**Hand-over after the visit: boring and milling power head**

The customer builds special-purpose machines. They need a belt-driven spindle unit that bolts to a feed slide and bores, drills or face-mills iron castings. They would take 200 a year for two-shift work.

**Work**
- Their 5.5 kW motor is belted for 500 to 5,000 rpm.
- Cutting loads at the nose reach 2.5 kN across, 4.5 kN back and 2 kN forward when back-facing. Belt pull reaches 1.5 kN.
- Runout at the tool taper: 0.01 mm at most.
- BT50 holders with M24 tail threads, held with at least 17 kN. Tools change about once a shift, by hand, with the belt case open.
- Flood coolant and iron chips at the nose. The station has no air or oil supply.

**What it meets**
- Face mills centre on a No. 50 nose, 128.57 mm across, and bolt to four M10 holes on a 110 mm circle, 60° from the drive keys. Leave 25 mm of nose free.
- Slide: four M16 bolts on 290 × 190 mm and a central key, 20 mm wide and 7 mm high. Spindle axis 110 mm above the slide.
- Pulley: 60 mm bore, 60 mm hub, 18 × 11 × 50 mm key, M60 × 2 nut with tab washer.
- Belt case: four M12 screws on a 160 mm square at the rear.

**Room**
- Neighbouring units stand close on both sides: 255 mm wide at most, with the slide bolts reached from above.
- 720 mm long at most, including whatever moves during a tool change.
- 125 kg at most, for their hoist.

**Price:** they expect about €6,000, so works cost must stay near €3,600.

**Our means:** we turn, mill, grind, weld and cut gears in house. We buy castings, forgings, sheet-metal work, mouldings, heat treatment, springs and standard parts.

---

**What the spindle has to carry**

I design for 6,000 rpm, 3 kN across and 5 kN back at the nose, which leaves a margin over the brief's speed and over these two loads. At 500 rpm the motor gives 5,500 / 52.4 = 105 N m.

Measured from the housing's front face, the nose face is at −60 mm, the middle of the front bearings at 51 and that of the rear pair at 384. The 3 kN across puts 3 × 444 / 333 = 4 kN on the front set. The belt, pulling at 472, puts 1.5 × 421 / 333 = 1.9 kN on the rear pair.

Strength hardly matters. Bending peaks at the middle of the front bearings, where 3 kN on a 111 mm lever gives about 7 MPa in the 80 mm journal. Tripled for notches, that is still far below the 300 MPa or so that tempered 42CrMo4 bears in fatigue. Stiffness and running truth set the sizes.

**Three bearings in front, two that slide behind**

The front journal is 80 mm. The tool taper is still 54 mm wide under the front shoulder, so the relief there leaves a wall of 12.5 mm. A 70 mm journal would leave 7.5 mm.

Taper rollers would carry more load, but at this speed they want circulating oil, which the station lacks. Sealed, greased angular contact bearings run at 102.5 mm mean diameter × 6,000 = 615,000 mm × rpm, within reach of grease.

With two opposed bearings at 1 kN preload, the idle one would unload at about 2.8 kN, well below the 5 kN thrust. I therefore use a tandem pair with a third bearing opposed. I estimate that the third stays loaded up to 5.7 kN of thrust, and the pair up to 2.8 kN of forward pull.

Spacers 20 mm long separate the third bearing from the pair. They are ground to one length, so the offset built into the bearings sets the preload.

The rear pair must not fix the spindle lengthwise. If the spindle runs 20 K warmer than the housing, it grows 333 × 11.5e-6 × 20 = 0.08 mm. The pair therefore stands back to back, closed by its own nut, and slides in a bore with 0.02 mm of play. These bearings are 110 mm outside and pass through the 113 mm shoulder behind the front seat. The complete spindle unit goes in, and comes out, from the front.

**A block between close neighbours**

The bolt pattern is 190 mm wide. A narrow body on an open foot flange would have to clear the 24 mm bolt heads, so it could be only 166 mm wide. Outside the front O-ring step that leaves 17 mm a side, and an M8 thread set there for the front cap would have under 5 mm of iron on either side of it.

I make the body 220 mm wide on a 230 mm foot and cut niches into its sides over the bolts. Each bolt drops through a 26 mm hole in a top pad, and the wrench follows it. Slings go through the same four holes.

A solid block bored for the spindle weighs about 15.3 dm³ × 7.2 = 110 kg, and 144 kg with everything in it. Side recesses and a cored chamber between the seats bring the housing to about 10.6 dm³, or 76 kg.

The housing is grey iron GJL-300. Aluminium would be lighter, but it expands about twice as much as the bearing steel: 125 × 12e-6 × 30 K = 0.045 mm of slack at the front seat. At 200 a year, a sand casting with a bore core and two side cores suits the price better than a weldment. It needs fillets, 1° of draft on the pads and 6 mm of machining stock. Both seats are bored in one holding and then honed.

**Holding the tool without a power supply**

Disc springs with a hydraulic release cylinder would change tools in seconds. They need oil, and a cylinder 150 mm long behind the tail would take the 600 mm head past 720. For one change a shift I use a drawbar screwed into the holder by hand.

About 100 N m on its 14 mm hexagon gives 100 / (0.2 × 0.024) = 20.8 kN, call it 20 kN. That is 20,000 / 353 = 57 MPa in the M24 thread. The force closes through holder and spindle and spares the bearings. A spanner on the tail's 50 mm flats holds the spindle meanwhile.

A seated holder ends 41.8 mm behind the tip of the bar. The bar slides back 45 mm, so the holder can be pushed home on taper and keys before the thread is started. A circlip keeps the bar in when the socket is empty.

**Carrying 105 N m**

The pulley key carries 105 / 0.030 = 3.5 kN. The two drive keys meet the holder's flange at about 43 mm radius and carry 1.2 kN each. Slot flanks take that load; one M12 screw holds each key in.

The spindle is 42CrMo4, turned from tempered bar and gun-drilled. It is induction-hardened from the nose to the rear journal, except on the front thread. Taper and journals are ground in one holding, because the runout limit depends on it.

**Keeping coolant out at 40 m/s**

The nose surface runs at π × 0.1286 × 100 = 40 m/s, too fast for a rubber lip, and there is no air for a purge. The seal is therefore a series of gaps and drains:

- A groove in the nose throws coolant off 9 mm ahead of the cap.
- What passes the 0.47 mm gap falls into a sloping trap with three 8 mm drains. I estimate that they pass 6 l/min against 4 entering.
- Behind a web, the lip of a labyrinth ring turns in a face groove, with a catch groove and a 6 mm drain behind it.
- The bearings' own non-contact seals come last.

At the rear, a 0.5 mm gap with two grease grooves is enough. O-rings squeezed from 2.5 to 2 mm close both cap joints.

**Clamping bearings of uneven width**

Each front bearing may be up to 0.25 mm narrow. The stack and seat of each head are gauged, and up to 0.75 mm is ground off the front cap's flange so that it nips the outer rings by 0.02 mm.

Caps, labyrinth ring and locknuts are turned from C45. At 200 a year that is cheaper than paying for dies or patterns. The spacers are hardened 100Cr6. Bearings, screws, O-rings, pulley key, thrust washer and circlip are bought.

**Building it**

1. Put the front cap with its O-ring over the spindle from the tail.
2. Add the labyrinth ring, two bearings, both spacers, the third bearing and the front nut. Lock the nut with set screws on brass pins.
3. Add the rear pair and its nut, and lock it.
4. Slide the unit into the housing and tighten the front cap.
5. Fit the rear cap with its O-ring.
6. Fit drive keys, pulley key, washer, drawbar and circlip.
7. Run in, and check the balance.

**Check against the brief**

- Power and speed: designed for 5.5 kW, 105 N m and 6,000 rpm. Bearing temperature and grease life on two shifts are to be tested. Before that, the maker's speed limit for a preloaded set of three must be checked.
- Cutting loads: stresses are low. The preload limits of 5.7 kN back and 2.8 kN forward are estimates, to be tested. They leave out the load across; its effect, and the bearings' rating life, must be worked out before release.
- Runout of 0.01 mm: to be tested on every head.
- Holding force: 20 kN by calculation against 17; to be tested, since friction decides it.
- Coolant and iron chips: to be tested. The drains have only half as much again in hand.
- No air or oil supply, tools changed by hand from behind: met, with 200 N on a 500 mm wrench for the 100 N m. A way to free a holder that sticks in its taper is still to be designed.
- Nose, BT50 holder, slide, pulley and belt-case interfaces: met, with M10 on 110 mm, bolts on 290 × 190 mm, a slot 8 mm deep for the 7 mm key, a 60 mm tail with M60 × 2, and M12 on 160 mm. The nose stands 30 mm clear of the cap, against 25; its shallow groove starts 19 mm behind the nose face.
- Width: met, 230 mm against 255. Slide bolts reached from above: met.
- Length: met, against 720 mm. It is 600.5 mm over the drive keys, 645.5 with the drawbar slid back, and about 690 with an L-shaped hexagon key in it.
- Mass: about 110 kg by volume, against 125; to be weighed.
- Works cost: not costed. Bought parts, our hours, and the honing and gun-drilling that we don't do in house have to be added up against €3,600. The hand-screwed drawbar, sealed bearings, cast housing and plain turned caps serve it.

I accept some weak spots. Each front cap is ground for its own head and cannot be swapped. The housing wall is only 14 mm at its thinnest between the front seat and the bolt niches. The M10 face holes do not take cutters drilled for the standard M16 pattern. The drawbar suits BT50 only; the longer NT50 shank needs one 25 mm shorter. There is no brake, so the motor has to stop the spindle. Whoever changes the tool could still reach into a turning pulley, or have the motor start with the key in the drawbar. Belt case, motor and control are the customer's, and the head alone cannot prevent this. The fitting instructions must therefore forbid running it until the belt case has an interlock that keeps it locked until the spindle stands, and the motor off while it is open. Without that interlock the danger remains. This one I don't accept: it stays open until the customer confirms the interlock.

design.py (build123d, millimetres) builds the pieces and their assembly, and ends with product, the parts list, where each made piece names the folder of its shop programs. Its other words: bodies: what moves as one, the first standing still; joins: how the copies of a body hold; joints: a tree, each at 0 in the pose drawn; flexible: thin and springy; stops: copies that meet at the end of a range; order: each copy with the way it comes from, and how far; show: about six seconds of the product at work; stands: false if it is held, hung or bolted down; mounted: what a wall, door or bench holds; part_of: the larger machine; yearly: how many are made in a year; spec: the ratings, loads, sizes and flows of such a product; tolerances: datums, sizes and fits that matter, by piece.

FILE: design.py
"""Boring and milling power head: a BT50 spindle on five angular contact bearings in a cast-iron block."""

from math import cos, radians, sin, tan

from build123d import *


# Housing: x runs back from its front face, z up from its sole
LENGTH, WIDTH, HEIGHT, AXIS_H = 420, 230, 220, 110
BODY_W, BODY_H, BODY_CHAMFER = 220, 215, 20
FOOT_H, BOSS_R, CAST_R, EDGE_R = 38, 25, 3, 1.5
PAD_L, PAD_W, PAD_H, PAD_HOLE, PAD_MOUTH = 60, 45, 40, 26, 28  # the holes pass the bolts' wrench, and the four slings that lift the head
BOLT_PITCH_X, BOLT_PITCH_Y, BOLT_HOLE = 290, 190, 18  # for M16 mounting bolts
NICHE_Y, WALL_Y, PANEL_Y, PANEL_H = 77, 88, 96, 70
STOCK, DRAFT = 6, 1  # machining stock, and draft on the pads
RELIEF_L, RELIEF_W, RELIEF_H = 280, 130, 10  # in the sole
SLOT_W, SLOT_H = 20, 8  # takes the slide's locating key
CHAMBER_FROM, CHAMBER_TO, CHAMBER_W, CHAMBER_R, WALL = 112, 358, 122, 20, 22  # cored room between the seats
SUMP_D = 25  # clean-out, drain and breather in the chamber's floor
CASE_PITCH, CASE_THREAD, CASE_DEPTH = 160, 12, 24  # holes for the belt case

# Bearings: bore, shoulder of the inner ring, shoulder of the outer ring, outside, width
JOURNAL_FIT, SEAT_FIT = [-0.004, 0.004], "JS5"  # both journals (js4) and the front seat; the P4 rings are matched to them by their marked sizes
FRONT_BORE, FRONT_HUB, FRONT_LAND, FRONT_OD, FRONT_W = 80, 94, 112, 125, 22  # 7016 AC
REAR_BORE, REAR_HUB, REAR_LAND, REAR_OD, REAR_W = 70, 82, 98, 110, 20  # 7014 AC
SPACER_W, SPIGOT_L, REAR_X = 20, 8, 364
SPACER_X = SPIGOT_L + 2 * FRONT_W  # a tandem pair, spacers, one opposed; the rear pair stands back to back and slides
FRONT_XS, FRONT_END = (SPIGOT_L, SPIGOT_L + FRONT_W, SPACER_X + SPACER_W), SPACER_X + SPACER_W + FRONT_W
REAR_XS, REAR_END = (REAR_X, REAR_X + REAR_W), REAR_X + 2 * REAR_W
SHOULDER_D = FRONT_LAND + 1  # lets the rear bearings through
FIT, SLIDE, SPIGOT_PLAY = 0.04, 0.02, 0.1  # play of spacers and labyrinth ring; of rear outer rings and drive keys; of the caps
RUNOUT_W, RUNOUT_H = 5, 0.5  # groove at the front seat's shoulder, in which the hone runs out
LEAD_ANGLE, FRONT_LEAD, REAR_LEAD = 15, 2, 4  # cones that lead the outer rings into their seats
NIP = 0.02  # the cap clamps the outer rings by this; its flange is ground back by what narrow bearings lack, up to 0.75
GAP, END_GAP = 0.5, 1  # between turning and standing faces: radial, axial

# Spindle: BT50 socket (7:24) in a No. 50 nose
NOSE_D, NOSE_X, NOSE_BACK, DRIP_X = 128.57, -60, -15, -40
GAUGE_D, TAPER = 69.85, 7 / 24
NOSE_FIT = [-0.013, 0]  # limits of the No. 50 nose, which centres face mills
FACE_PCD, FACE_THREAD, FACE_ANGLES = 110, 10, (30, 150, 210, 330)
TAPER_L, THROAT_D, THROAT_L, FACE_DEPTH = 103, 41, 140, 20
COLLAR_D, COLLAR_X, SHANK_D, LAND_D, THROUGH_D = 92, -6, 77, 66, 25
TIP_D, TAIL_END = 57, 528
TAIL_D, TAIL_X, TAIL_THREAD_X, FINE_PITCH = 60, 443, 504, 2  # pulley seat, and M60 x 2 for the KM12 nut that comes with the pulley
TAB_W, TAB_DEPTH = 8, 3  # slot for that nut's MB12 tab washer
FLATS_AF, FLATS_L = 50, 12  # behind the nut, a spanner holds the spindle against the drawbar's key
KEY_W, KEY_H, KEY_L, KEY_DEPTH, KEY_X, KEY_TIGHT = 18, 11, 50, 7, 472, 0.03  # DIN 6885 A in a P9 keyway

# Drive keys for the BT50 flange, with M12 screws
DOG_W, DOG_L, DOG_H, DOG_R, DOG_CHAMFER = 25.4, 25, 25, 50.5, 0.8
DOG_THREAD, DOG_CBORE = 12, 20
DOG_SCREW_L, DOG_HOLE, DOG_DEPTH = 30, 12.5, 21  # a close hole keeps both keys at one radius, for balance
DOG_SINK = 14  # countersink that clears the fillet under the ISO 4762 head
DOG_SEAT = NOSE_X + DOG_H / 2

# Caps, with M8 screws
CAP_D, CAP_T, CAP_BORE, CAP_PCD, CAP_SCREWS = 196, 30, 129.5, 173, 8
CAP_THREAD, CAP_CBORE, CAP_CBORE_H = 8, 14, 11
CAP_HOLE, CAP_TAP_DEPTH, CAP_SCREW_L = 9, 20, 35
TRAP_D, TRAP_FROM, TRAP_TO = 136, 3, 14  # coolant trap round the nose
DRAIN_D, DRAIN_Z, DRAIN_ANGLES = 8, 11, (-10, 0, 10)  # its drains
LIP_D, LIP_L = 101, 4  # labyrinth lip
CATCH_D, CATCH_W, WEEP_D = 118, 3, 6  # groove that catches what the lip throws off, and its own drain
REAR_CAP_D, REAR_CAP_T, REAR_CAP_WEB, REAR_PCD, REAR_SCREWS, REAR_SCREW_L = 160, 20, 10, 136, 4, 25
GREASE_W, GREASE_D, GREASE_ZS = 2, 71, (2, 6)  # grooves of the rear gap seal
CORD, GLAND_W, GLAND_H = 2.5, 3.25, 2  # O-rings round the spigots

# Locknuts, each trued and locked by three M6 set screws on brass pins
FRONT_NUT_D, REAR_NUT_D, NUT_W, NUT_NOSE = 105, 92, 22, 2
HOOK_W, HOOK_H, HOOK_SLOTS = 8, 3.5, 4  # for a hook spanner
SET_THREAD, SET_L, SET_Z, SET_ANGLES, PIN_D, PIN_L = 6, 6, 12, (45, 165, 285), 4.8, 4

# Drawbar: M24 for the BT50 holder, its head sunk in the tail
BAR_D, BAR_X, BAR_THREAD_L = 24, 0, 55
FLOAT = 45  # the bar slides back clear of a holder that is pushed home on taper and keys, and unscrews without loading the circlip
WELL_D, WELL_X, WASHER_BORE, WASHER_D, WASHER_T = 36, 458, 25, 35, 2
FLANGE_D, FLANGE_T = WELL_D - 0.1, 8  # centres the bar in the well, for balance
GUIDE_D, GUIDE_X, GUIDE_L = THROUGH_D - 0.1, 95, 20  # centres its front end in the bore
SOCKET_AF, SOCKET_L = 14, 13
CLIP_D, CLIP_BORE, CLIP_T, CLIP_GROOVE, CLIP_LUG = 38, 31, 1.5, 1.6, 5.4  # DIN 472; its lugs close to 24.6 on their way over the bar
FLANGE_X = WELL_X + WASHER_T
CLIP_X = FLANGE_X + FLANGE_T + FLOAT

PITCH = {6: 1, 8: 1.25, 10: 1.5, 12: 1.75, 24: 3}  # ISO coarse threads
TAP_DRILL = {6: 5, 8: 6.8, 10: 8.5, 12: 10.2}
BASE = (Align.CENTER, Align.CENTER, Align.MIN)
TOP = (Align.CENTER, Align.CENTER, Align.MAX)
FLIP = Rot(180, 0, 0)
MIDDLE = LENGTH / 2


def on_axis(x):
    """Lays a round piece on the spindle's axis: its z runs back from x, and its +X side points down."""
    return Pos(x, 0, AXIS_H) * Rot(0, 90, 0)


def radial(angle, d, z):
    """A place on the diameter d of a round piece, its z pointing outward."""
    return Rot(0, 0, angle) * Pos(d / 2, 0, z) * Rot(0, 90, 0)


def bolt_circle(pcd, count):
    """Evenly spaced places that straddle the centre lines."""
    return PolarLocations(pcd / 2, count, 180 / count, rotate=False).local_locations


BOLTS = [(MIDDLE + i * BOLT_PITCH_X / 2, j * BOLT_PITCH_Y / 2) for i in (-1, 1) for j in (-1, 1)]
CAP_HOLES, REAR_HOLES = bolt_circle(CAP_PCD, CAP_SCREWS), bolt_circle(REAR_PCD, REAR_SCREWS)
CASE_HOLES = GridLocations(CASE_PITCH, CASE_PITCH, 2, 2).local_locations
FACE_HOLES = [(FACE_PCD / 2 * cos(radians(a)), FACE_PCD / 2 * sin(radians(a)), NOSE_X) for a in FACE_ANGLES]
DOG_HOLES = [(0, side * DOG_R, DOG_SEAT) for side in (-1, 1)]


def turned(corners):
    """A solid about Z from its (diameter, z) corners."""
    with BuildPart() as solid:
        with BuildSketch(Plane.XZ):
            Polygon(*[(d / 2, z) for d, z in corners], align=None)
        revolve(axis=Axis.Z)
    return solid.part


def tube(bore, outside, length, edge=0.5):
    with BuildPart() as ring:
        Cylinder(outside / 2, length, align=BASE)
        Hole(bore / 2)
        chamfer(ring.edges().filter_by(GeomType.CIRCLE), edge)
    return ring.part


def drill_depth(d, depth):
    return depth + 3 * PITCH[d]


def tapped(d, depth):
    """A blind tapped hole along +Z, with the tap drill's end below it."""
    core, floor = TAP_DRILL[d], drill_depth(d, depth)
    return turned([(0, 0), (d, 0), (d, depth), (core, depth), (core, floor), (0, floor + 0.3 * core)])


def foot_sides(block):
    return block.faces().filter_by(Axis.Y).filter_by_position(Axis.Z, 0, FOOT_H)


def make_block():
    """The casting's outside, with stock on the faces that are machined."""
    length, span = LENGTH + 2 * STOCK, BOLT_PITCH_X - PAD_L
    recess_h = HEIGHT - PAD_H - FOOT_H
    with BuildPart() as block:
        with BuildSketch(Plane.YZ.offset(-STOCK)) as section:
            Rectangle(BODY_W, BODY_H, align=(Align.CENTER, Align.MIN))
            chamfer(section.vertices().group_by(Axis.Y)[-1], BODY_CHAMFER)
        extrude(amount=length)
        # Side recess with a deeper niche at each bolt, and its name panel; the far side is alike
        with Locations((MIDDLE, 0, FOOT_H)):
            Box(span + 2 * PAD_L, WIDTH, recess_h, align=BASE, mode=Mode.SUBTRACT)
            Box(span + 2 * PAD_L, 2 * NICHE_Y, recess_h, align=BASE)
            Box(span, 2 * WALL_Y, recess_h, align=BASE)
        with Locations((MIDDLE, 0, AXIS_H)):
            Box(span, 2 * PANEL_Y, PANEL_H)
        # Foot with its half-round boss
        with Locations((MIDDLE, 0, FOOT_H)):
            Box(length, WIDTH, FOOT_H + STOCK, align=TOP)
            Cylinder(BOSS_R, WIDTH, rotation=(90, 0, 0))
        # Top pads
        with BuildSketch(Plane.XY.offset(HEIGHT - PAD_H)):
            with Locations((MIDDLE, 0)), GridLocations(BOLT_PITCH_X, WIDTH - PAD_W + STOCK, 2, 2):
                Rectangle(PAD_L + 2 * PAD_H * tan(radians(DRAFT)), PAD_W + STOCK)
        extrude(amount=PAD_H + STOCK, taper=DRAFT)
        fillet([edge for edge in block.edges() if edge.is_interior], CAST_R)
        # The foot's upper edge is rounded, and the stock stands on the flat of its side
        fillet([edge for edge in foot_sides(block).edges() if edge.center().Z > FOOT_H - 1], EDGE_R)
        extrude(foot_sides(block), amount=STOCK)
        # Relief in the sole
        with Locations((MIDDLE, 0, RELIEF_H)):
            add(make_relief(), mode=Mode.SUBTRACT)
    return block.part


def make_relief():
    with BuildPart() as relief:
        with BuildSketch():
            RectangleRounded(RELIEF_L, RELIEF_W, CHAMBER_R)
        extrude(amount=-RELIEF_H - STOCK, taper=-2 * DRAFT)
        fillet(relief.edges().group_by(Axis.Z)[-1], CAST_R)
    return relief.part


def make_chamber():
    """The cored room between the two bearing seats."""
    with BuildPart() as chamber:
        with BuildSketch(Plane.YZ.offset(CHAMBER_FROM)):
            with Locations((0, RELIEF_H + WALL)):
                RectangleRounded(CHAMBER_W, BODY_H - RELIEF_H - 2 * WALL, CHAMBER_R, align=(Align.CENTER, Align.MIN))
        extrude(amount=CHAMBER_TO - CHAMBER_FROM)
        fillet(chamber.faces().filter_by(Axis.X).edges(), CAST_R)
    return chamber.part


def lead_in(d, z, length):
    """A cone that narrows to the seat d over its length."""
    return [(d + 2 * length * tan(radians(LEAD_ANGLE)), z), (d, z + length)]


# Both seats in line, from the front; at each mouth a step in which the cap squeezes its O-ring
REAR_SEAT = REAR_OD + SLIDE
FRONT_MOUTH = [(FRONT_OD + 2 * GLAND_W, 0), (FRONT_OD + 2 * GLAND_W, GLAND_H), *lead_in(FRONT_OD, GLAND_H, FRONT_LEAD)]
RUNOUT = [(FRONT_OD, FRONT_END - RUNOUT_W), (FRONT_OD + 2 * RUNOUT_H, FRONT_END - RUNOUT_W + 1), (FRONT_OD + 2 * RUNOUT_H, FRONT_END)]
SHOULDER = [*lead_in(SHOULDER_D, FRONT_END, FRONT_LEAD), (SHOULDER_D, CHAMBER_TO - STOCK), *lead_in(REAR_SEAT, CHAMBER_TO, REAR_LEAD)]
REAR_MOUTH = [(REAR_SEAT, LENGTH - GLAND_H), (REAR_OD + 2 * GLAND_W, LENGTH - GLAND_H), (REAR_OD + 2 * GLAND_W, LENGTH)]


def make_housing():
    with BuildPart() as housing:
        add(make_block())
        add(make_chamber(), mode=Mode.SUBTRACT)
        # Machined ends, sole, sides and pads; locating slot; bolt holes, and the holes in the pads that let a wrench down to them
        with Locations((MIDDLE, 0, 0)):
            Box(LENGTH, WIDTH, HEIGHT, align=BASE, mode=Mode.INTERSECT)
            Box(LENGTH, SLOT_W, SLOT_H, align=BASE, mode=Mode.SUBTRACT)
        with Locations(*[(x, y, HEIGHT) for x, y in BOLTS]):
            Hole(BOLT_HOLE / 2)
            CounterSinkHole(PAD_HOLE / 2, PAD_MOUTH / 2, PAD_H + CAST_R, 90)
        # Drain, bearing seats and tapped holes
        with Locations((MIDDLE, 0, 0)):
            Cylinder(SUMP_D / 2, AXIS_H, align=BASE, mode=Mode.SUBTRACT)
        with Locations(on_axis(0)):
            add(turned([(0, 0), *FRONT_MOUTH, *RUNOUT, *SHOULDER, *REAR_MOUTH, (0, LENGTH)]), mode=Mode.SUBTRACT)
        with Locations(on_axis(0)), Locations(*CAP_HOLES):
            add(tapped(CAP_THREAD, CAP_TAP_DEPTH), mode=Mode.SUBTRACT)
        with Locations(on_axis(LENGTH) * FLIP):
            with Locations(*REAR_HOLES):
                add(tapped(CAP_THREAD, CAP_TAP_DEPTH), mode=Mode.SUBTRACT)
            with Locations(*CASE_HOLES):
                add(tapped(CASE_THREAD, CASE_DEPTH), mode=Mode.SUBTRACT)
    return housing.part


def undercut(d, z):
    """Grinding relief behind a shoulder."""
    return [(d, z), (d - 1, z + 0.5), (d - 1, z + 1.5), (d, z + 3)]


def fine_thread(d, start, end):
    """A fine thread from its relief to its chamfered end."""
    return [(d, start - 6), (d - 3, start - 4.5), (d - 3, start - 1.5), (d, start), (d, end - 1.5), (d - 3, end)]


# The spindle's z is the housing's x
FRONT_THREAD = (FRONT_BORE, FRONT_END + 4, FRONT_END + NUT_W + 2)
REAR_THREAD = (REAR_BORE, REAR_END + 4, REAR_END + NUT_W + 2)
TAIL_THREAD = (TAIL_D, TAIL_THREAD_X, TAIL_END - FLATS_L)
SPINDLE_OUTSIDE = [
    (NOSE_D - 2, NOSE_X), (NOSE_D, NOSE_X + 1), (NOSE_D, DRIP_X - 1), (NOSE_D - 2, DRIP_X), (NOSE_D, DRIP_X + 1),
    (NOSE_D, NOSE_BACK - 1), (NOSE_D - 2, NOSE_BACK), (COLLAR_D + 1, NOSE_BACK), (COLLAR_D, NOSE_BACK + 0.5), (COLLAR_D, COLLAR_X),
    *undercut(FRONT_BORE, COLLAR_X), *fine_thread(*FRONT_THREAD), (SHANK_D, REAR_X),
    *undercut(REAR_BORE, REAR_X), *fine_thread(*REAR_THREAD), (LAND_D, REAR_THREAD[2] + 0.5), (LAND_D, TAIL_X),
    *undercut(TAIL_D, TAIL_X), *fine_thread(*TAIL_THREAD), (TIP_D, TAIL_END - 0.5), (TIP_D - 1, TAIL_END)]
SOCKET = [(GAUGE_D, NOSE_X), (GAUGE_D - TAPER * TAPER_L, NOSE_X + TAPER_L), (THROAT_D, NOSE_X + TAPER_L),
          (THROAT_D, NOSE_X + THROAT_L), (THROUGH_D, NOSE_X + THROAT_L + 8)]
WELL = [(THROUGH_D, WELL_X), (WELL_D, WELL_X), (WELL_D, CLIP_X), (CLIP_D, CLIP_X), (CLIP_D, CLIP_X + CLIP_GROOVE),
        (WELL_D, CLIP_X + CLIP_GROOVE), (WELL_D, TAIL_END - 1), (WELL_D + 2, TAIL_END)]
KEYWAY = Plane((KEY_DEPTH - TAIL_D / 2, 0, KEY_X), x_dir=(0, 0, 1), z_dir=(-1, 0, 0))


def make_spindle():
    with BuildPart() as spindle:
        add(turned(SPINDLE_OUTSIDE + WELL[::-1] + SOCKET[::-1]))
        with BuildSketch(Plane.XZ):
            with Locations((0, NOSE_X)):
                RectangleRounded(DOG_W + SLIDE, DOG_H, DOG_CHAMFER)
        extrude(amount=NOSE_D, both=True, mode=Mode.SUBTRACT)
        with Locations(*DOG_HOLES):
            add(tapped(DOG_THREAD, DOG_DEPTH), mode=Mode.SUBTRACT)
        with Locations(*FACE_HOLES):
            add(tapped(FACE_THREAD, FACE_DEPTH), mode=Mode.SUBTRACT)
        with BuildSketch(KEYWAY):
            SlotOverall(KEY_L, KEY_W - KEY_TIGHT)
        extrude(amount=KEY_H, mode=Mode.SUBTRACT)
        # Tab slot from the keyway through the thread, and spanner flats
        with Locations((-TAIL_D / 2, 0, TAIL_END)):
            Box(2 * TAB_DEPTH, TAB_W, TAIL_END - KEY_X, align=TOP, mode=Mode.SUBTRACT)
        with Locations((0, 0, TAIL_END)), PolarLocations(FLATS_AF, 2):
            Box(FLATS_AF, TAIL_D, FLATS_L, align=TOP, mode=Mode.SUBTRACT)
    return spindle.part


def make_drive_key():
    with BuildPart() as key:
        Box(DOG_W, DOG_L, DOG_H, align=TOP)
        chamfer(key.edges().group_by(Axis.Z)[0] + key.edges().group_by(Axis.Z)[-1], DOG_CHAMFER)
        CounterBoreHole(DOG_HOLE / 2, DOG_CBORE / 2, DOG_H / 2)
        with Locations((0, 0, -DOG_H / 2)):
            CounterSinkHole(DOG_HOLE / 2, DOG_SINK / 2, counter_sink_angle=90)
    return key.part


def cap_outside(d, thick, seat, nip=0):
    """Flange and spigot of a cap, from its outer face."""
    spigot, end = seat - SPIGOT_PLAY, thick + SPIGOT_L + nip
    return [(d - 1, 0), (d, 0.5), (d, thick - 0.5), (d - 1, thick), (spigot, thick), (spigot, end - 1), (spigot - 1, end)]


def make_cap(outside, inside, holes):
    with BuildPart() as cap:
        add(turned(outside + inside[::-1]))
        with Locations(FLIP), Locations(*holes):
            CounterBoreHole(CAP_HOLE / 2, CAP_CBORE / 2, CAP_CBORE_H)
    return cap.part


WEB_FROM, WEB_TO, WEB_BORE = CAP_T + NOSE_BACK + END_GAP, CAP_T + COLLAR_X - END_GAP, COLLAR_D + 2 * GAP
CATCH_Z = WEB_TO + GAP
DRAINS = [(DRAIN_D, DRAIN_Z, angle, CAP_BORE) for angle in DRAIN_ANGLES] + [(WEEP_D, CATCH_Z, 0, FRONT_LAND)]
FRONT_CAP_OUTSIDE = cap_outside(CAP_D, CAP_T, FRONT_OD, NIP)
FRONT_CAP_INSIDE = [(CAP_BORE + 1, 0), (CAP_BORE, 0.5), (CAP_BORE, TRAP_FROM), (TRAP_D, DRAIN_Z), (TRAP_D, TRAP_TO), (CAP_BORE, TRAP_TO), (CAP_BORE, WEB_FROM),
                    (WEB_BORE, WEB_FROM), (WEB_BORE, WEB_TO), (FRONT_LAND, WEB_TO), (FRONT_LAND, CAP_T + SPIGOT_L + NIP)]


def make_front_cap():
    with BuildPart() as cap:
        add(make_cap(FRONT_CAP_OUTSIDE, FRONT_CAP_INSIDE, CAP_HOLES))
        # Face groove for the labyrinth lip, catch groove behind it, and the drains at the bottom
        with BuildSketch(Plane.XY.offset(WEB_TO)):
            Circle(FRONT_LAND / 2)
            Circle(LIP_D / 2 - GAP, mode=Mode.SUBTRACT)
        extrude(amount=-LIP_L, mode=Mode.SUBTRACT)
        with Locations((0, 0, CATCH_Z)):
            Cylinder(CATCH_D / 2, CATCH_W, align=BASE, mode=Mode.SUBTRACT)
        for d, z, angle, bore in DRAINS:
            with Locations(radial(angle, CAP_D, z)):
                Hole(d / 2, (CAP_D - bore) / 2 + 1)
    return cap.part


REAR_CAP_BORE = LAND_D + 2 * GAP
REAR_CAP_OUTSIDE = cap_outside(REAR_CAP_D, REAR_CAP_T, REAR_OD)
REAR_CAP_INSIDE = [(REAR_CAP_BORE + 1, 0), (REAR_CAP_BORE, 0.5), (REAR_CAP_BORE, REAR_CAP_WEB), (REAR_LAND, REAR_CAP_WEB), (REAR_LAND, REAR_CAP_T + SPIGOT_L)]


def make_rear_cap():
    with BuildPart() as cap:
        add(make_cap(REAR_CAP_OUTSIDE, REAR_CAP_INSIDE, REAR_HOLES))
        with Locations(*[(0, 0, z) for z in GREASE_ZS]):
            Cylinder(GREASE_D / 2, GREASE_W, align=BASE, mode=Mode.SUBTRACT)
    return cap.part


RING_D, RING_BORE, RING_W = FRONT_LAND - 2 * GAP, FRONT_BORE + FIT, LIP_L + SPIGOT_L - COLLAR_X


def make_labyrinth_ring():
    with BuildPart() as ring:
        Cylinder(RING_D / 2, RING_W - END_GAP, align=BASE)
        Cylinder(FRONT_HUB / 2, RING_W, align=BASE)
        with Locations(FLIP):
            CounterBoreHole(RING_BORE / 2, LIP_D / 2, LIP_L)
    return ring.part


def make_inner_spacer():
    return tube(FRONT_BORE + FIT, FRONT_HUB, SPACER_W)


def make_outer_spacer():
    """Its bore runs close over the inner spacer, which centres it until it enters the seat."""
    return tube(FRONT_HUB + 2 * GAP, FRONT_OD - FIT, SPACER_W)


def nut_outside(hub, d):
    """A locknut's outside; its nose bears on the inner ring alone."""
    return [(hub, 0), (hub, NUT_NOSE), (d - 1, NUT_NOSE), (d, NUT_NOSE + 0.5), (d, NUT_W - 0.5), (d - 1, NUT_W)]


def set_places(thread):
    """Where the brass pins stand on a locknut's thread."""
    return [radial(angle, thread, SET_Z) for angle in SET_ANGLES]


def make_locknut(thread, hub, d):
    with BuildPart() as nut:
        add(turned(nut_outside(hub, d) + [(thread, NUT_W), (thread, 0)]))
        with PolarLocations(d / 2, HOOK_SLOTS):
            Box(2 * HOOK_H, HOOK_W, NUT_W, align=BASE, mode=Mode.SUBTRACT)
        with Locations(*set_places(thread)):
            Hole(SET_THREAD / 2, d / 4)
    return nut.part


def make_front_locknut():
    return make_locknut(FRONT_BORE, FRONT_HUB, FRONT_NUT_D)


def make_rear_locknut():
    return make_locknut(REAR_BORE, REAR_HUB, REAR_NUT_D)


def make_brass_pin():
    with BuildPart() as pin:
        Cylinder(PIN_D / 2, PIN_L, align=BASE)
    return pin.part


BAR_OUTSIDE = [(BAR_D - 4, BAR_X), (BAR_D, BAR_X + 2),
               (BAR_D, GUIDE_X - 2), (GUIDE_D, GUIDE_X), (GUIDE_D, GUIDE_X + GUIDE_L), (BAR_D, GUIDE_X + GUIDE_L + 2),
               (BAR_D, FLANGE_X - 0.5), (BAR_D + 1, FLANGE_X), (FLANGE_D - 1, FLANGE_X), (FLANGE_D, FLANGE_X + 0.5),
               (FLANGE_D, FLANGE_X + FLANGE_T), (BAR_D, FLANGE_X + FLANGE_T), (BAR_D, TAIL_END - 1), (BAR_D - 2, TAIL_END)]
PILOT_D, PILOT_L = SOCKET_AF + 0.5, SOCKET_L + 2  # pilot hole and chip room of the socket


def make_drawbar():
    with BuildPart() as bar:
        add(turned([(0, BAR_X), *BAR_OUTSIDE, (0, TAIL_END)]))
        with BuildSketch(Plane.XY.offset(TAIL_END)):
            RegularPolygon(SOCKET_AF / 2, 6, major_radius=False)
        extrude(amount=-SOCKET_L, mode=Mode.SUBTRACT)
        with Locations((0, 0, TAIL_END)):
            Hole(PILOT_D / 2, PILOT_L)
    return bar.part


# Bought parts
def make_ball_track(hub, land, width):
    with BuildPart() as track:
        with Locations((0, 0, width / 2)):
            Torus((hub + land) / 4, (land - hub) / 4 + 2)
    return track.part


def make_inner_ring(bore, hub, land, width):
    with BuildPart() as ring:
        add(tube(bore, hub, width))
        add(make_ball_track(hub, land, width), mode=Mode.SUBTRACT)
    return ring.part


def make_outer_ring(hub, land, outside, width):
    """The outer ring with its two non-contact seals, and its row of balls as one ring"""
    with BuildPart() as ring:
        add(tube(land, outside, width))
        add(make_ball_track(hub, land, width))
        with Locations((0, 0, 1), (0, 0, width - 2)):
            add(tube(hub + GAP, land + 1, 1, 0.2))
    return ring.part


def make_screw(d, length, head, socket):
    """Socket cap screw; without a head, a set screw."""
    with BuildPart() as screw:
        Cylinder(d / 2, length, align=TOP)
        chamfer(screw.edges().sort_by(Axis.Z)[0], 0.6)
        if head:
            Cylinder(head / 2, d, align=BASE)
            chamfer(screw.edges().sort_by(Axis.Z)[-1], d / 10)
        with BuildSketch(Plane.XY.offset(d if head else 0)):
            RegularPolygon(socket / 2, 6, major_radius=False)
        extrude(amount=-d / 2, mode=Mode.SUBTRACT)
    return screw.part


def make_o_ring(seat):
    with BuildPart() as ring:
        Torus((seat + CORD) / 2, CORD / 2)
    return ring.part


def make_pulley_key():
    with BuildPart() as key:
        with BuildSketch():
            SlotOverall(KEY_L, KEY_W)
        extrude(amount=KEY_H)
    return key.part


def make_circlip():
    with BuildPart() as clip:
        with BuildSketch():
            Circle(CLIP_D / 2)
            Circle(CLIP_BORE / 2, mode=Mode.SUBTRACT)
            with PolarLocations((CLIP_D - CLIP_LUG) / 2, 2, -32, 64, endpoint=True):
                Circle(CLIP_LUG / 2 - 0.1)
                Circle(1.25, mode=Mode.SUBTRACT)
            Rectangle(CLIP_D, 12, align=(Align.MIN, Align.CENTER), mode=Mode.SUBTRACT)
        extrude(amount=CLIP_T)
    return clip.part


if __name__ == "__main__":
    front_inner, front_outer = make_inner_ring(FRONT_BORE, FRONT_HUB, FRONT_LAND, FRONT_W), make_outer_ring(FRONT_HUB, FRONT_LAND, FRONT_OD, FRONT_W)
    rear_inner, rear_outer = make_inner_ring(REAR_BORE, REAR_HUB, REAR_LAND, REAR_W), make_outer_ring(REAR_HUB, REAR_LAND, REAR_OD, REAR_W)
    drive_key, key_screw = make_drive_key(), make_screw(DOG_THREAD, DOG_SCREW_L, 18, 10)
    front_screw, rear_screw = make_screw(CAP_THREAD, CAP_SCREW_L, 13, 6), make_screw(CAP_THREAD, REAR_SCREW_L, 13, 6)
    brass_pin, set_screw = make_brass_pin(), make_screw(SET_THREAD, SET_L, 0, 3)
    dogs = [on_axis(0) * Pos(place) * FLIP for place in DOG_HOLES]
    locks = [on_axis(x) * place for x, thread in ((FRONT_END, FRONT_BORE), (REAR_END, REAR_BORE)) for place in set_places(thread)]
    assembly = Compound(children=[
        make_housing(),  # Housing-1
        on_axis(0) * make_spindle(),  # Spindle-1
        *[place * Pos(0, 0, DOG_H) * drive_key for place in dogs],  # Drive key
        *[place * Pos(0, 0, DOG_H / 2) * key_screw for place in dogs],  # Key screw
        on_axis(-CAP_T) * make_front_cap(),  # Front cap-1
        on_axis(GLAND_H / 2) * make_o_ring(FRONT_OD),  # Front O-ring-1
        *[on_axis(CAP_CBORE_H - CAP_T) * place * FLIP * front_screw for place in CAP_HOLES],  # Front cap screw
        on_axis(COLLAR_X - LIP_L) * make_labyrinth_ring(),  # Labyrinth ring-1
        *[on_axis(x) * front_inner for x in FRONT_XS],  # Front bearing inner ring
        *[on_axis(x) * front_outer for x in FRONT_XS],  # Front bearing outer ring
        on_axis(SPACER_X) * make_inner_spacer(),  # Inner spacer-1
        on_axis(SPACER_X) * make_outer_spacer(),  # Outer spacer-1
        on_axis(FRONT_END) * make_front_locknut(),  # Front locknut-1
        *[on_axis(x) * rear_inner for x in REAR_XS],  # Rear bearing inner ring
        *[on_axis(x) * rear_outer for x in REAR_XS],  # Rear bearing outer ring
        on_axis(REAR_END) * make_rear_locknut(),  # Rear locknut-1
        *[place * brass_pin for place in locks],  # Brass pin
        *[place * Pos(0, 0, PIN_L + SET_L) * set_screw for place in locks],  # Set screw
        on_axis(LENGTH + REAR_CAP_T) * FLIP * make_rear_cap(),  # Rear cap-1
        on_axis(LENGTH - GLAND_H / 2) * make_o_ring(REAR_OD),  # Rear O-ring-1
        *[on_axis(LENGTH + REAR_CAP_T - CAP_CBORE_H) * place * rear_screw for place in REAR_HOLES],  # Rear cap screw
        on_axis(0) * KEYWAY.location * make_pulley_key(),  # Pulley key-1
        on_axis(0) * make_drawbar(),  # Drawbar-1
        on_axis(WELL_X) * tube(WASHER_BORE, WASHER_D, WASHER_T, 0.2),  # Thrust washer-1
        on_axis(CLIP_X) * make_circlip(),  # Circlip-1
    ])


def copies(name, count):
    return [f"{name}-{n}" for n in range(1, count + 1)]


def made(name, material, finish, *threads):
    return {name: {"folder": name.lower().replace(" ", "_"), "material": material, "finish": finish, "threads": list(threads)}}


def thread(male, d, start, end, pitch=FINE_PITCH):
    return {"male": male, "d": d, "pitch": pitch, "from": [0, 0, start], "to": [0, 0, end]}


def put(names, way, travel):
    return {"put": names, "from": way, "travel": travel}


def bearing(end, n):
    return [f"{end} bearing inner ring-{n}", f"{end} bearing outer ring-{n}"]


def locking(first):
    """Pins and set screws of one locknut, each along its radius."""
    return [put([f"{name}-{n}"], [0, sin(radians(a)), -cos(radians(a))], 20) for name in ("Brass pin", "Set screw") for n, a in enumerate(SET_ANGLES, first)]


FRONT, BACK, REACH = [-1, 0, 0], [1, 0, 0], TAIL_END - NOSE_X
# At 1 kN a pair, the opposed front bearing stays loaded up to 5.7 kN of thrust
FRONT_BEARING = {"bought": "angular contact ball bearing 7016 AC 2RZ P4, 80 x 125 x 22, sealed and greased, universally matched, medium preload 1 kN", "material": "bearing steel 100Cr6"}
REAR_BEARING = {"bought": "angular contact ball bearing 7014 AC 2RZ P4, 70 x 110 x 20, sealed and greased, universally matched, light preload", "material": "bearing steel 100Cr6"}
BLACK = "blackened steel"

product = {
    "name": "Boring and milling power head",
    "yearly": 200,
    "part_of": "special-purpose boring and milling machine",
    "stands": False,
    "mounted": ["Housing-1"],
    "pieces": {
        **made("Housing", "cast iron GJL-300", "#35b4f5 paint"),  # machined faces, seats and threads are masked and stay bare
        **made("Spindle", "alloy steel 42CrMo4", "polished steel", *[thread(True, *t) for t in (FRONT_THREAD, REAR_THREAD, TAIL_THREAD)]),  # ground bright on nose, socket and seats, elsewhere as turned
        **made("Drive key", "alloy steel 42CrMo4", BLACK),
        **made("Front cap", "steel C45", BLACK),
        **made("Rear cap", "steel C45", BLACK),
        **made("Labyrinth ring", "steel C45", BLACK),
        **made("Inner spacer", "bearing steel 100Cr6", "steel"),
        **made("Outer spacer", "bearing steel 100Cr6", "steel"),
        **made("Front locknut", "steel C45", BLACK, thread(False, FRONT_BORE, 0, NUT_W)),
        **made("Rear locknut", "steel C45", BLACK, thread(False, REAR_BORE, 0, NUT_W)),
        **made("Brass pin", "brass C360", "brass"),
        **made("Drawbar", "alloy steel 42CrMo4", BLACK, thread(True, BAR_D, BAR_X, BAR_X + BAR_THREAD_L, PITCH[BAR_D])),
        "Front bearing inner ring": FRONT_BEARING,
        "Front bearing outer ring": FRONT_BEARING,
        "Rear bearing inner ring": REAR_BEARING,
        "Rear bearing outer ring": REAR_BEARING,
        # Cap screws are class 12.9; key screws and set screws turn with the spindle and are fitted with thread-locker
        "Key screw": {"bought": f"ISO4762 M{DOG_THREAD}x{DOG_SCREW_L}", "finish": BLACK},
        "Front cap screw": {"bought": f"ISO4762 M{CAP_THREAD}x{CAP_SCREW_L}", "finish": BLACK},
        "Rear cap screw": {"bought": f"ISO4762 M{CAP_THREAD}x{REAR_SCREW_L}", "finish": BLACK},
        "Set screw": {"bought": f"ISO4026 M{SET_THREAD}x{SET_L}", "finish": BLACK},
        "Front O-ring": {"bought": f"ORING {FRONT_OD}x{CORD}", "material": "rubber NBR"},
        "Rear O-ring": {"bought": f"ORING {REAR_OD}x{CORD}", "material": "rubber NBR"},
        "Pulley key": {"bought": f"parallel key DIN 6885 A {KEY_W} x {KEY_H} x {KEY_L}", "material": "steel C45"},
        "Thrust washer": {"bought": f"hardened supporting washer DIN 988 S {WASHER_BORE} x {WASHER_D} x {WASHER_T}", "material": "spring steel"},
        "Circlip": {"bought": f"internal circlip DIN 472 {WELL_D} x {CLIP_T}", "material": "spring steel", "finish": BLACK, "flexible": True},
    },
    "tolerances": {
        "Spindle": {"datums": [[(FRONT_BORE + COLLAR_D) / 4, 0, COLLAR_X], [FRONT_BORE / 2, 0, SPACER_X], [DOG_W / 2, DOG_R, NOSE_X + DOG_H / 4]],
                    "features": [{"at": [d / 2, 0, z], "size": fit} for d, z, fit in (
                        (NOSE_D, (NOSE_X + DRIP_X) / 2, NOSE_FIT), (FRONT_BORE, SPACER_X, JOURNAL_FIT), (REAR_BORE, REAR_X + REAR_W, JOURNAL_FIT))]},
        "Housing": {"features": [{"at": [SPACER_X, 0, AXIS_H], "size": SEAT_FIT}]},
    },
    "bodies": {
        "housing": ["Housing-1"],
        "spindle": ["Spindle-1", "Labyrinth ring-1", "Inner spacer-1", "Front locknut-1", "Rear locknut-1", "Pulley key-1", "Thrust washer-1", "Circlip-1",
                    *copies("Drive key", 2), *copies("Key screw", 2), *copies("Brass pin", 6), *copies("Set screw", 6),
                    *copies("Front bearing inner ring", 3), *copies("Rear bearing inner ring", 2)],
        "drawbar": ["Drawbar-1"],
    },
    "joins": [["Pulley key-1", "Spindle-1", "press"],  # a P9 transition fit, tapped in; in use the pulley's hub keeps it there
              ["Circlip-1", "Spindle-1", "snap"]],  # closed with pliers and let spring into its groove
    "joints": [
        {"name": "spindle", "type": "hinge", "on": "housing", "moves": "spindle", "at": [SPACER_X, 0, AXIS_H], "axis": BACK},
        # The drawbar is free only while the socket is empty; screwed into a holder it is held by its thread
        {"name": "drawbar", "type": "turn-slide", "on": "spindle", "moves": "drawbar", "at": [FLANGE_X, 0, AXIS_H], "axis": BACK, "range": [0, FLOAT]},
    ],
    "stops": [{"joint": "drawbar.slide", "at": 0, "between": ["Drawbar-1", "Thrust washer-1"]},
              {"joint": "drawbar.slide", "at": FLOAT, "between": ["Drawbar-1", "Circlip-1"]}],
    "order": [
        {"put": ["Housing-1"]},
        {"group": "front cap", "steps": [{"put": ["Front cap-1"]}, put(["Front O-ring-1"], BACK, 15)]},
        {"group": "spindle unit", "steps": [
            {"put": ["Spindle-1"]},
            *[put(names, BACK, REACH) for names in (["@front cap"], ["Labyrinth ring-1"], bearing("Front", 1), bearing("Front", 2),
                                                    ["Inner spacer-1"], ["Outer spacer-1"], bearing("Front", 3), ["Front locknut-1"])],
            *locking(1),
            *[put(names, BACK, REACH - REAR_X) for names in (bearing("Rear", 1), bearing("Rear", 2), ["Rear locknut-1"])],
            *locking(4)]},
        put(["@spindle unit"], FRONT, REACH),
        put(copies("Front cap screw", CAP_SCREWS), FRONT, 50),
        {"group": "rear cap", "steps": [{"put": ["Rear cap-1"]}, put(["Rear O-ring-1"], FRONT, 15)]},
        put(["@rear cap"], BACK, 130),
        put(copies("Rear cap screw", REAR_SCREWS), BACK, 50),
        put(copies("Drive key", 2), FRONT, 30),
        put(copies("Key screw", 2), FRONT, 50),
        put(["Pulley key-1"], [0, 0, 1], 20),
        put(["Thrust washer-1"], BACK, 80),
        put(["Drawbar-1"], BACK, REACH),
        put(["Circlip-1"], BACK, 25),
    ],
    "show": [{"move": {"drawbar.slide": FLOAT}, "seconds": 0.8}, {"move": {"drawbar.slide": 0, "drawbar.turn": 720}, "seconds": 1.2},
             {"move": {"spindle": 1440}, "seconds": 4, "steady": True}],
    "spec": {
        "watts": 5500,  # shaft power taken in at the tail; motor, pulley and guard are the machine's
        "size": [TAIL_END - NOSE_X + DOG_H / 2, WIDTH, HEIGHT],
        "mates": [["Spindle-1", "BT50 spindle", [NOSE_X, 0, AXIS_H], FRONT], ["Spindle-1", "keyed shaft 60", [TAIL_X, 0, AXIS_H], BACK], ["Drawbar-1", "M24"]],
        "loads": [{"on": "Spindle-1", "newtons": 3000, "way": [0, 1, 0], "at": [NOSE_X, 0, AXIS_H]},
                  {"on": "Spindle-1", "newtons": 5000, "way": BACK, "at": [NOSE_X, 0, AXIS_H]},
                  {"on": "Spindle-1", "newtons": 1500, "way": [0, 0, 1], "at": [KEY_X, 0, AXIS_H]},
                  {"joint": "drawbar.turn", "newton_metres": 100},  # pulls 20 kN, which closes through holder and spindle and spares the bearings
                  {"joint": "spindle", "newton_metres": 105}],
    },
}
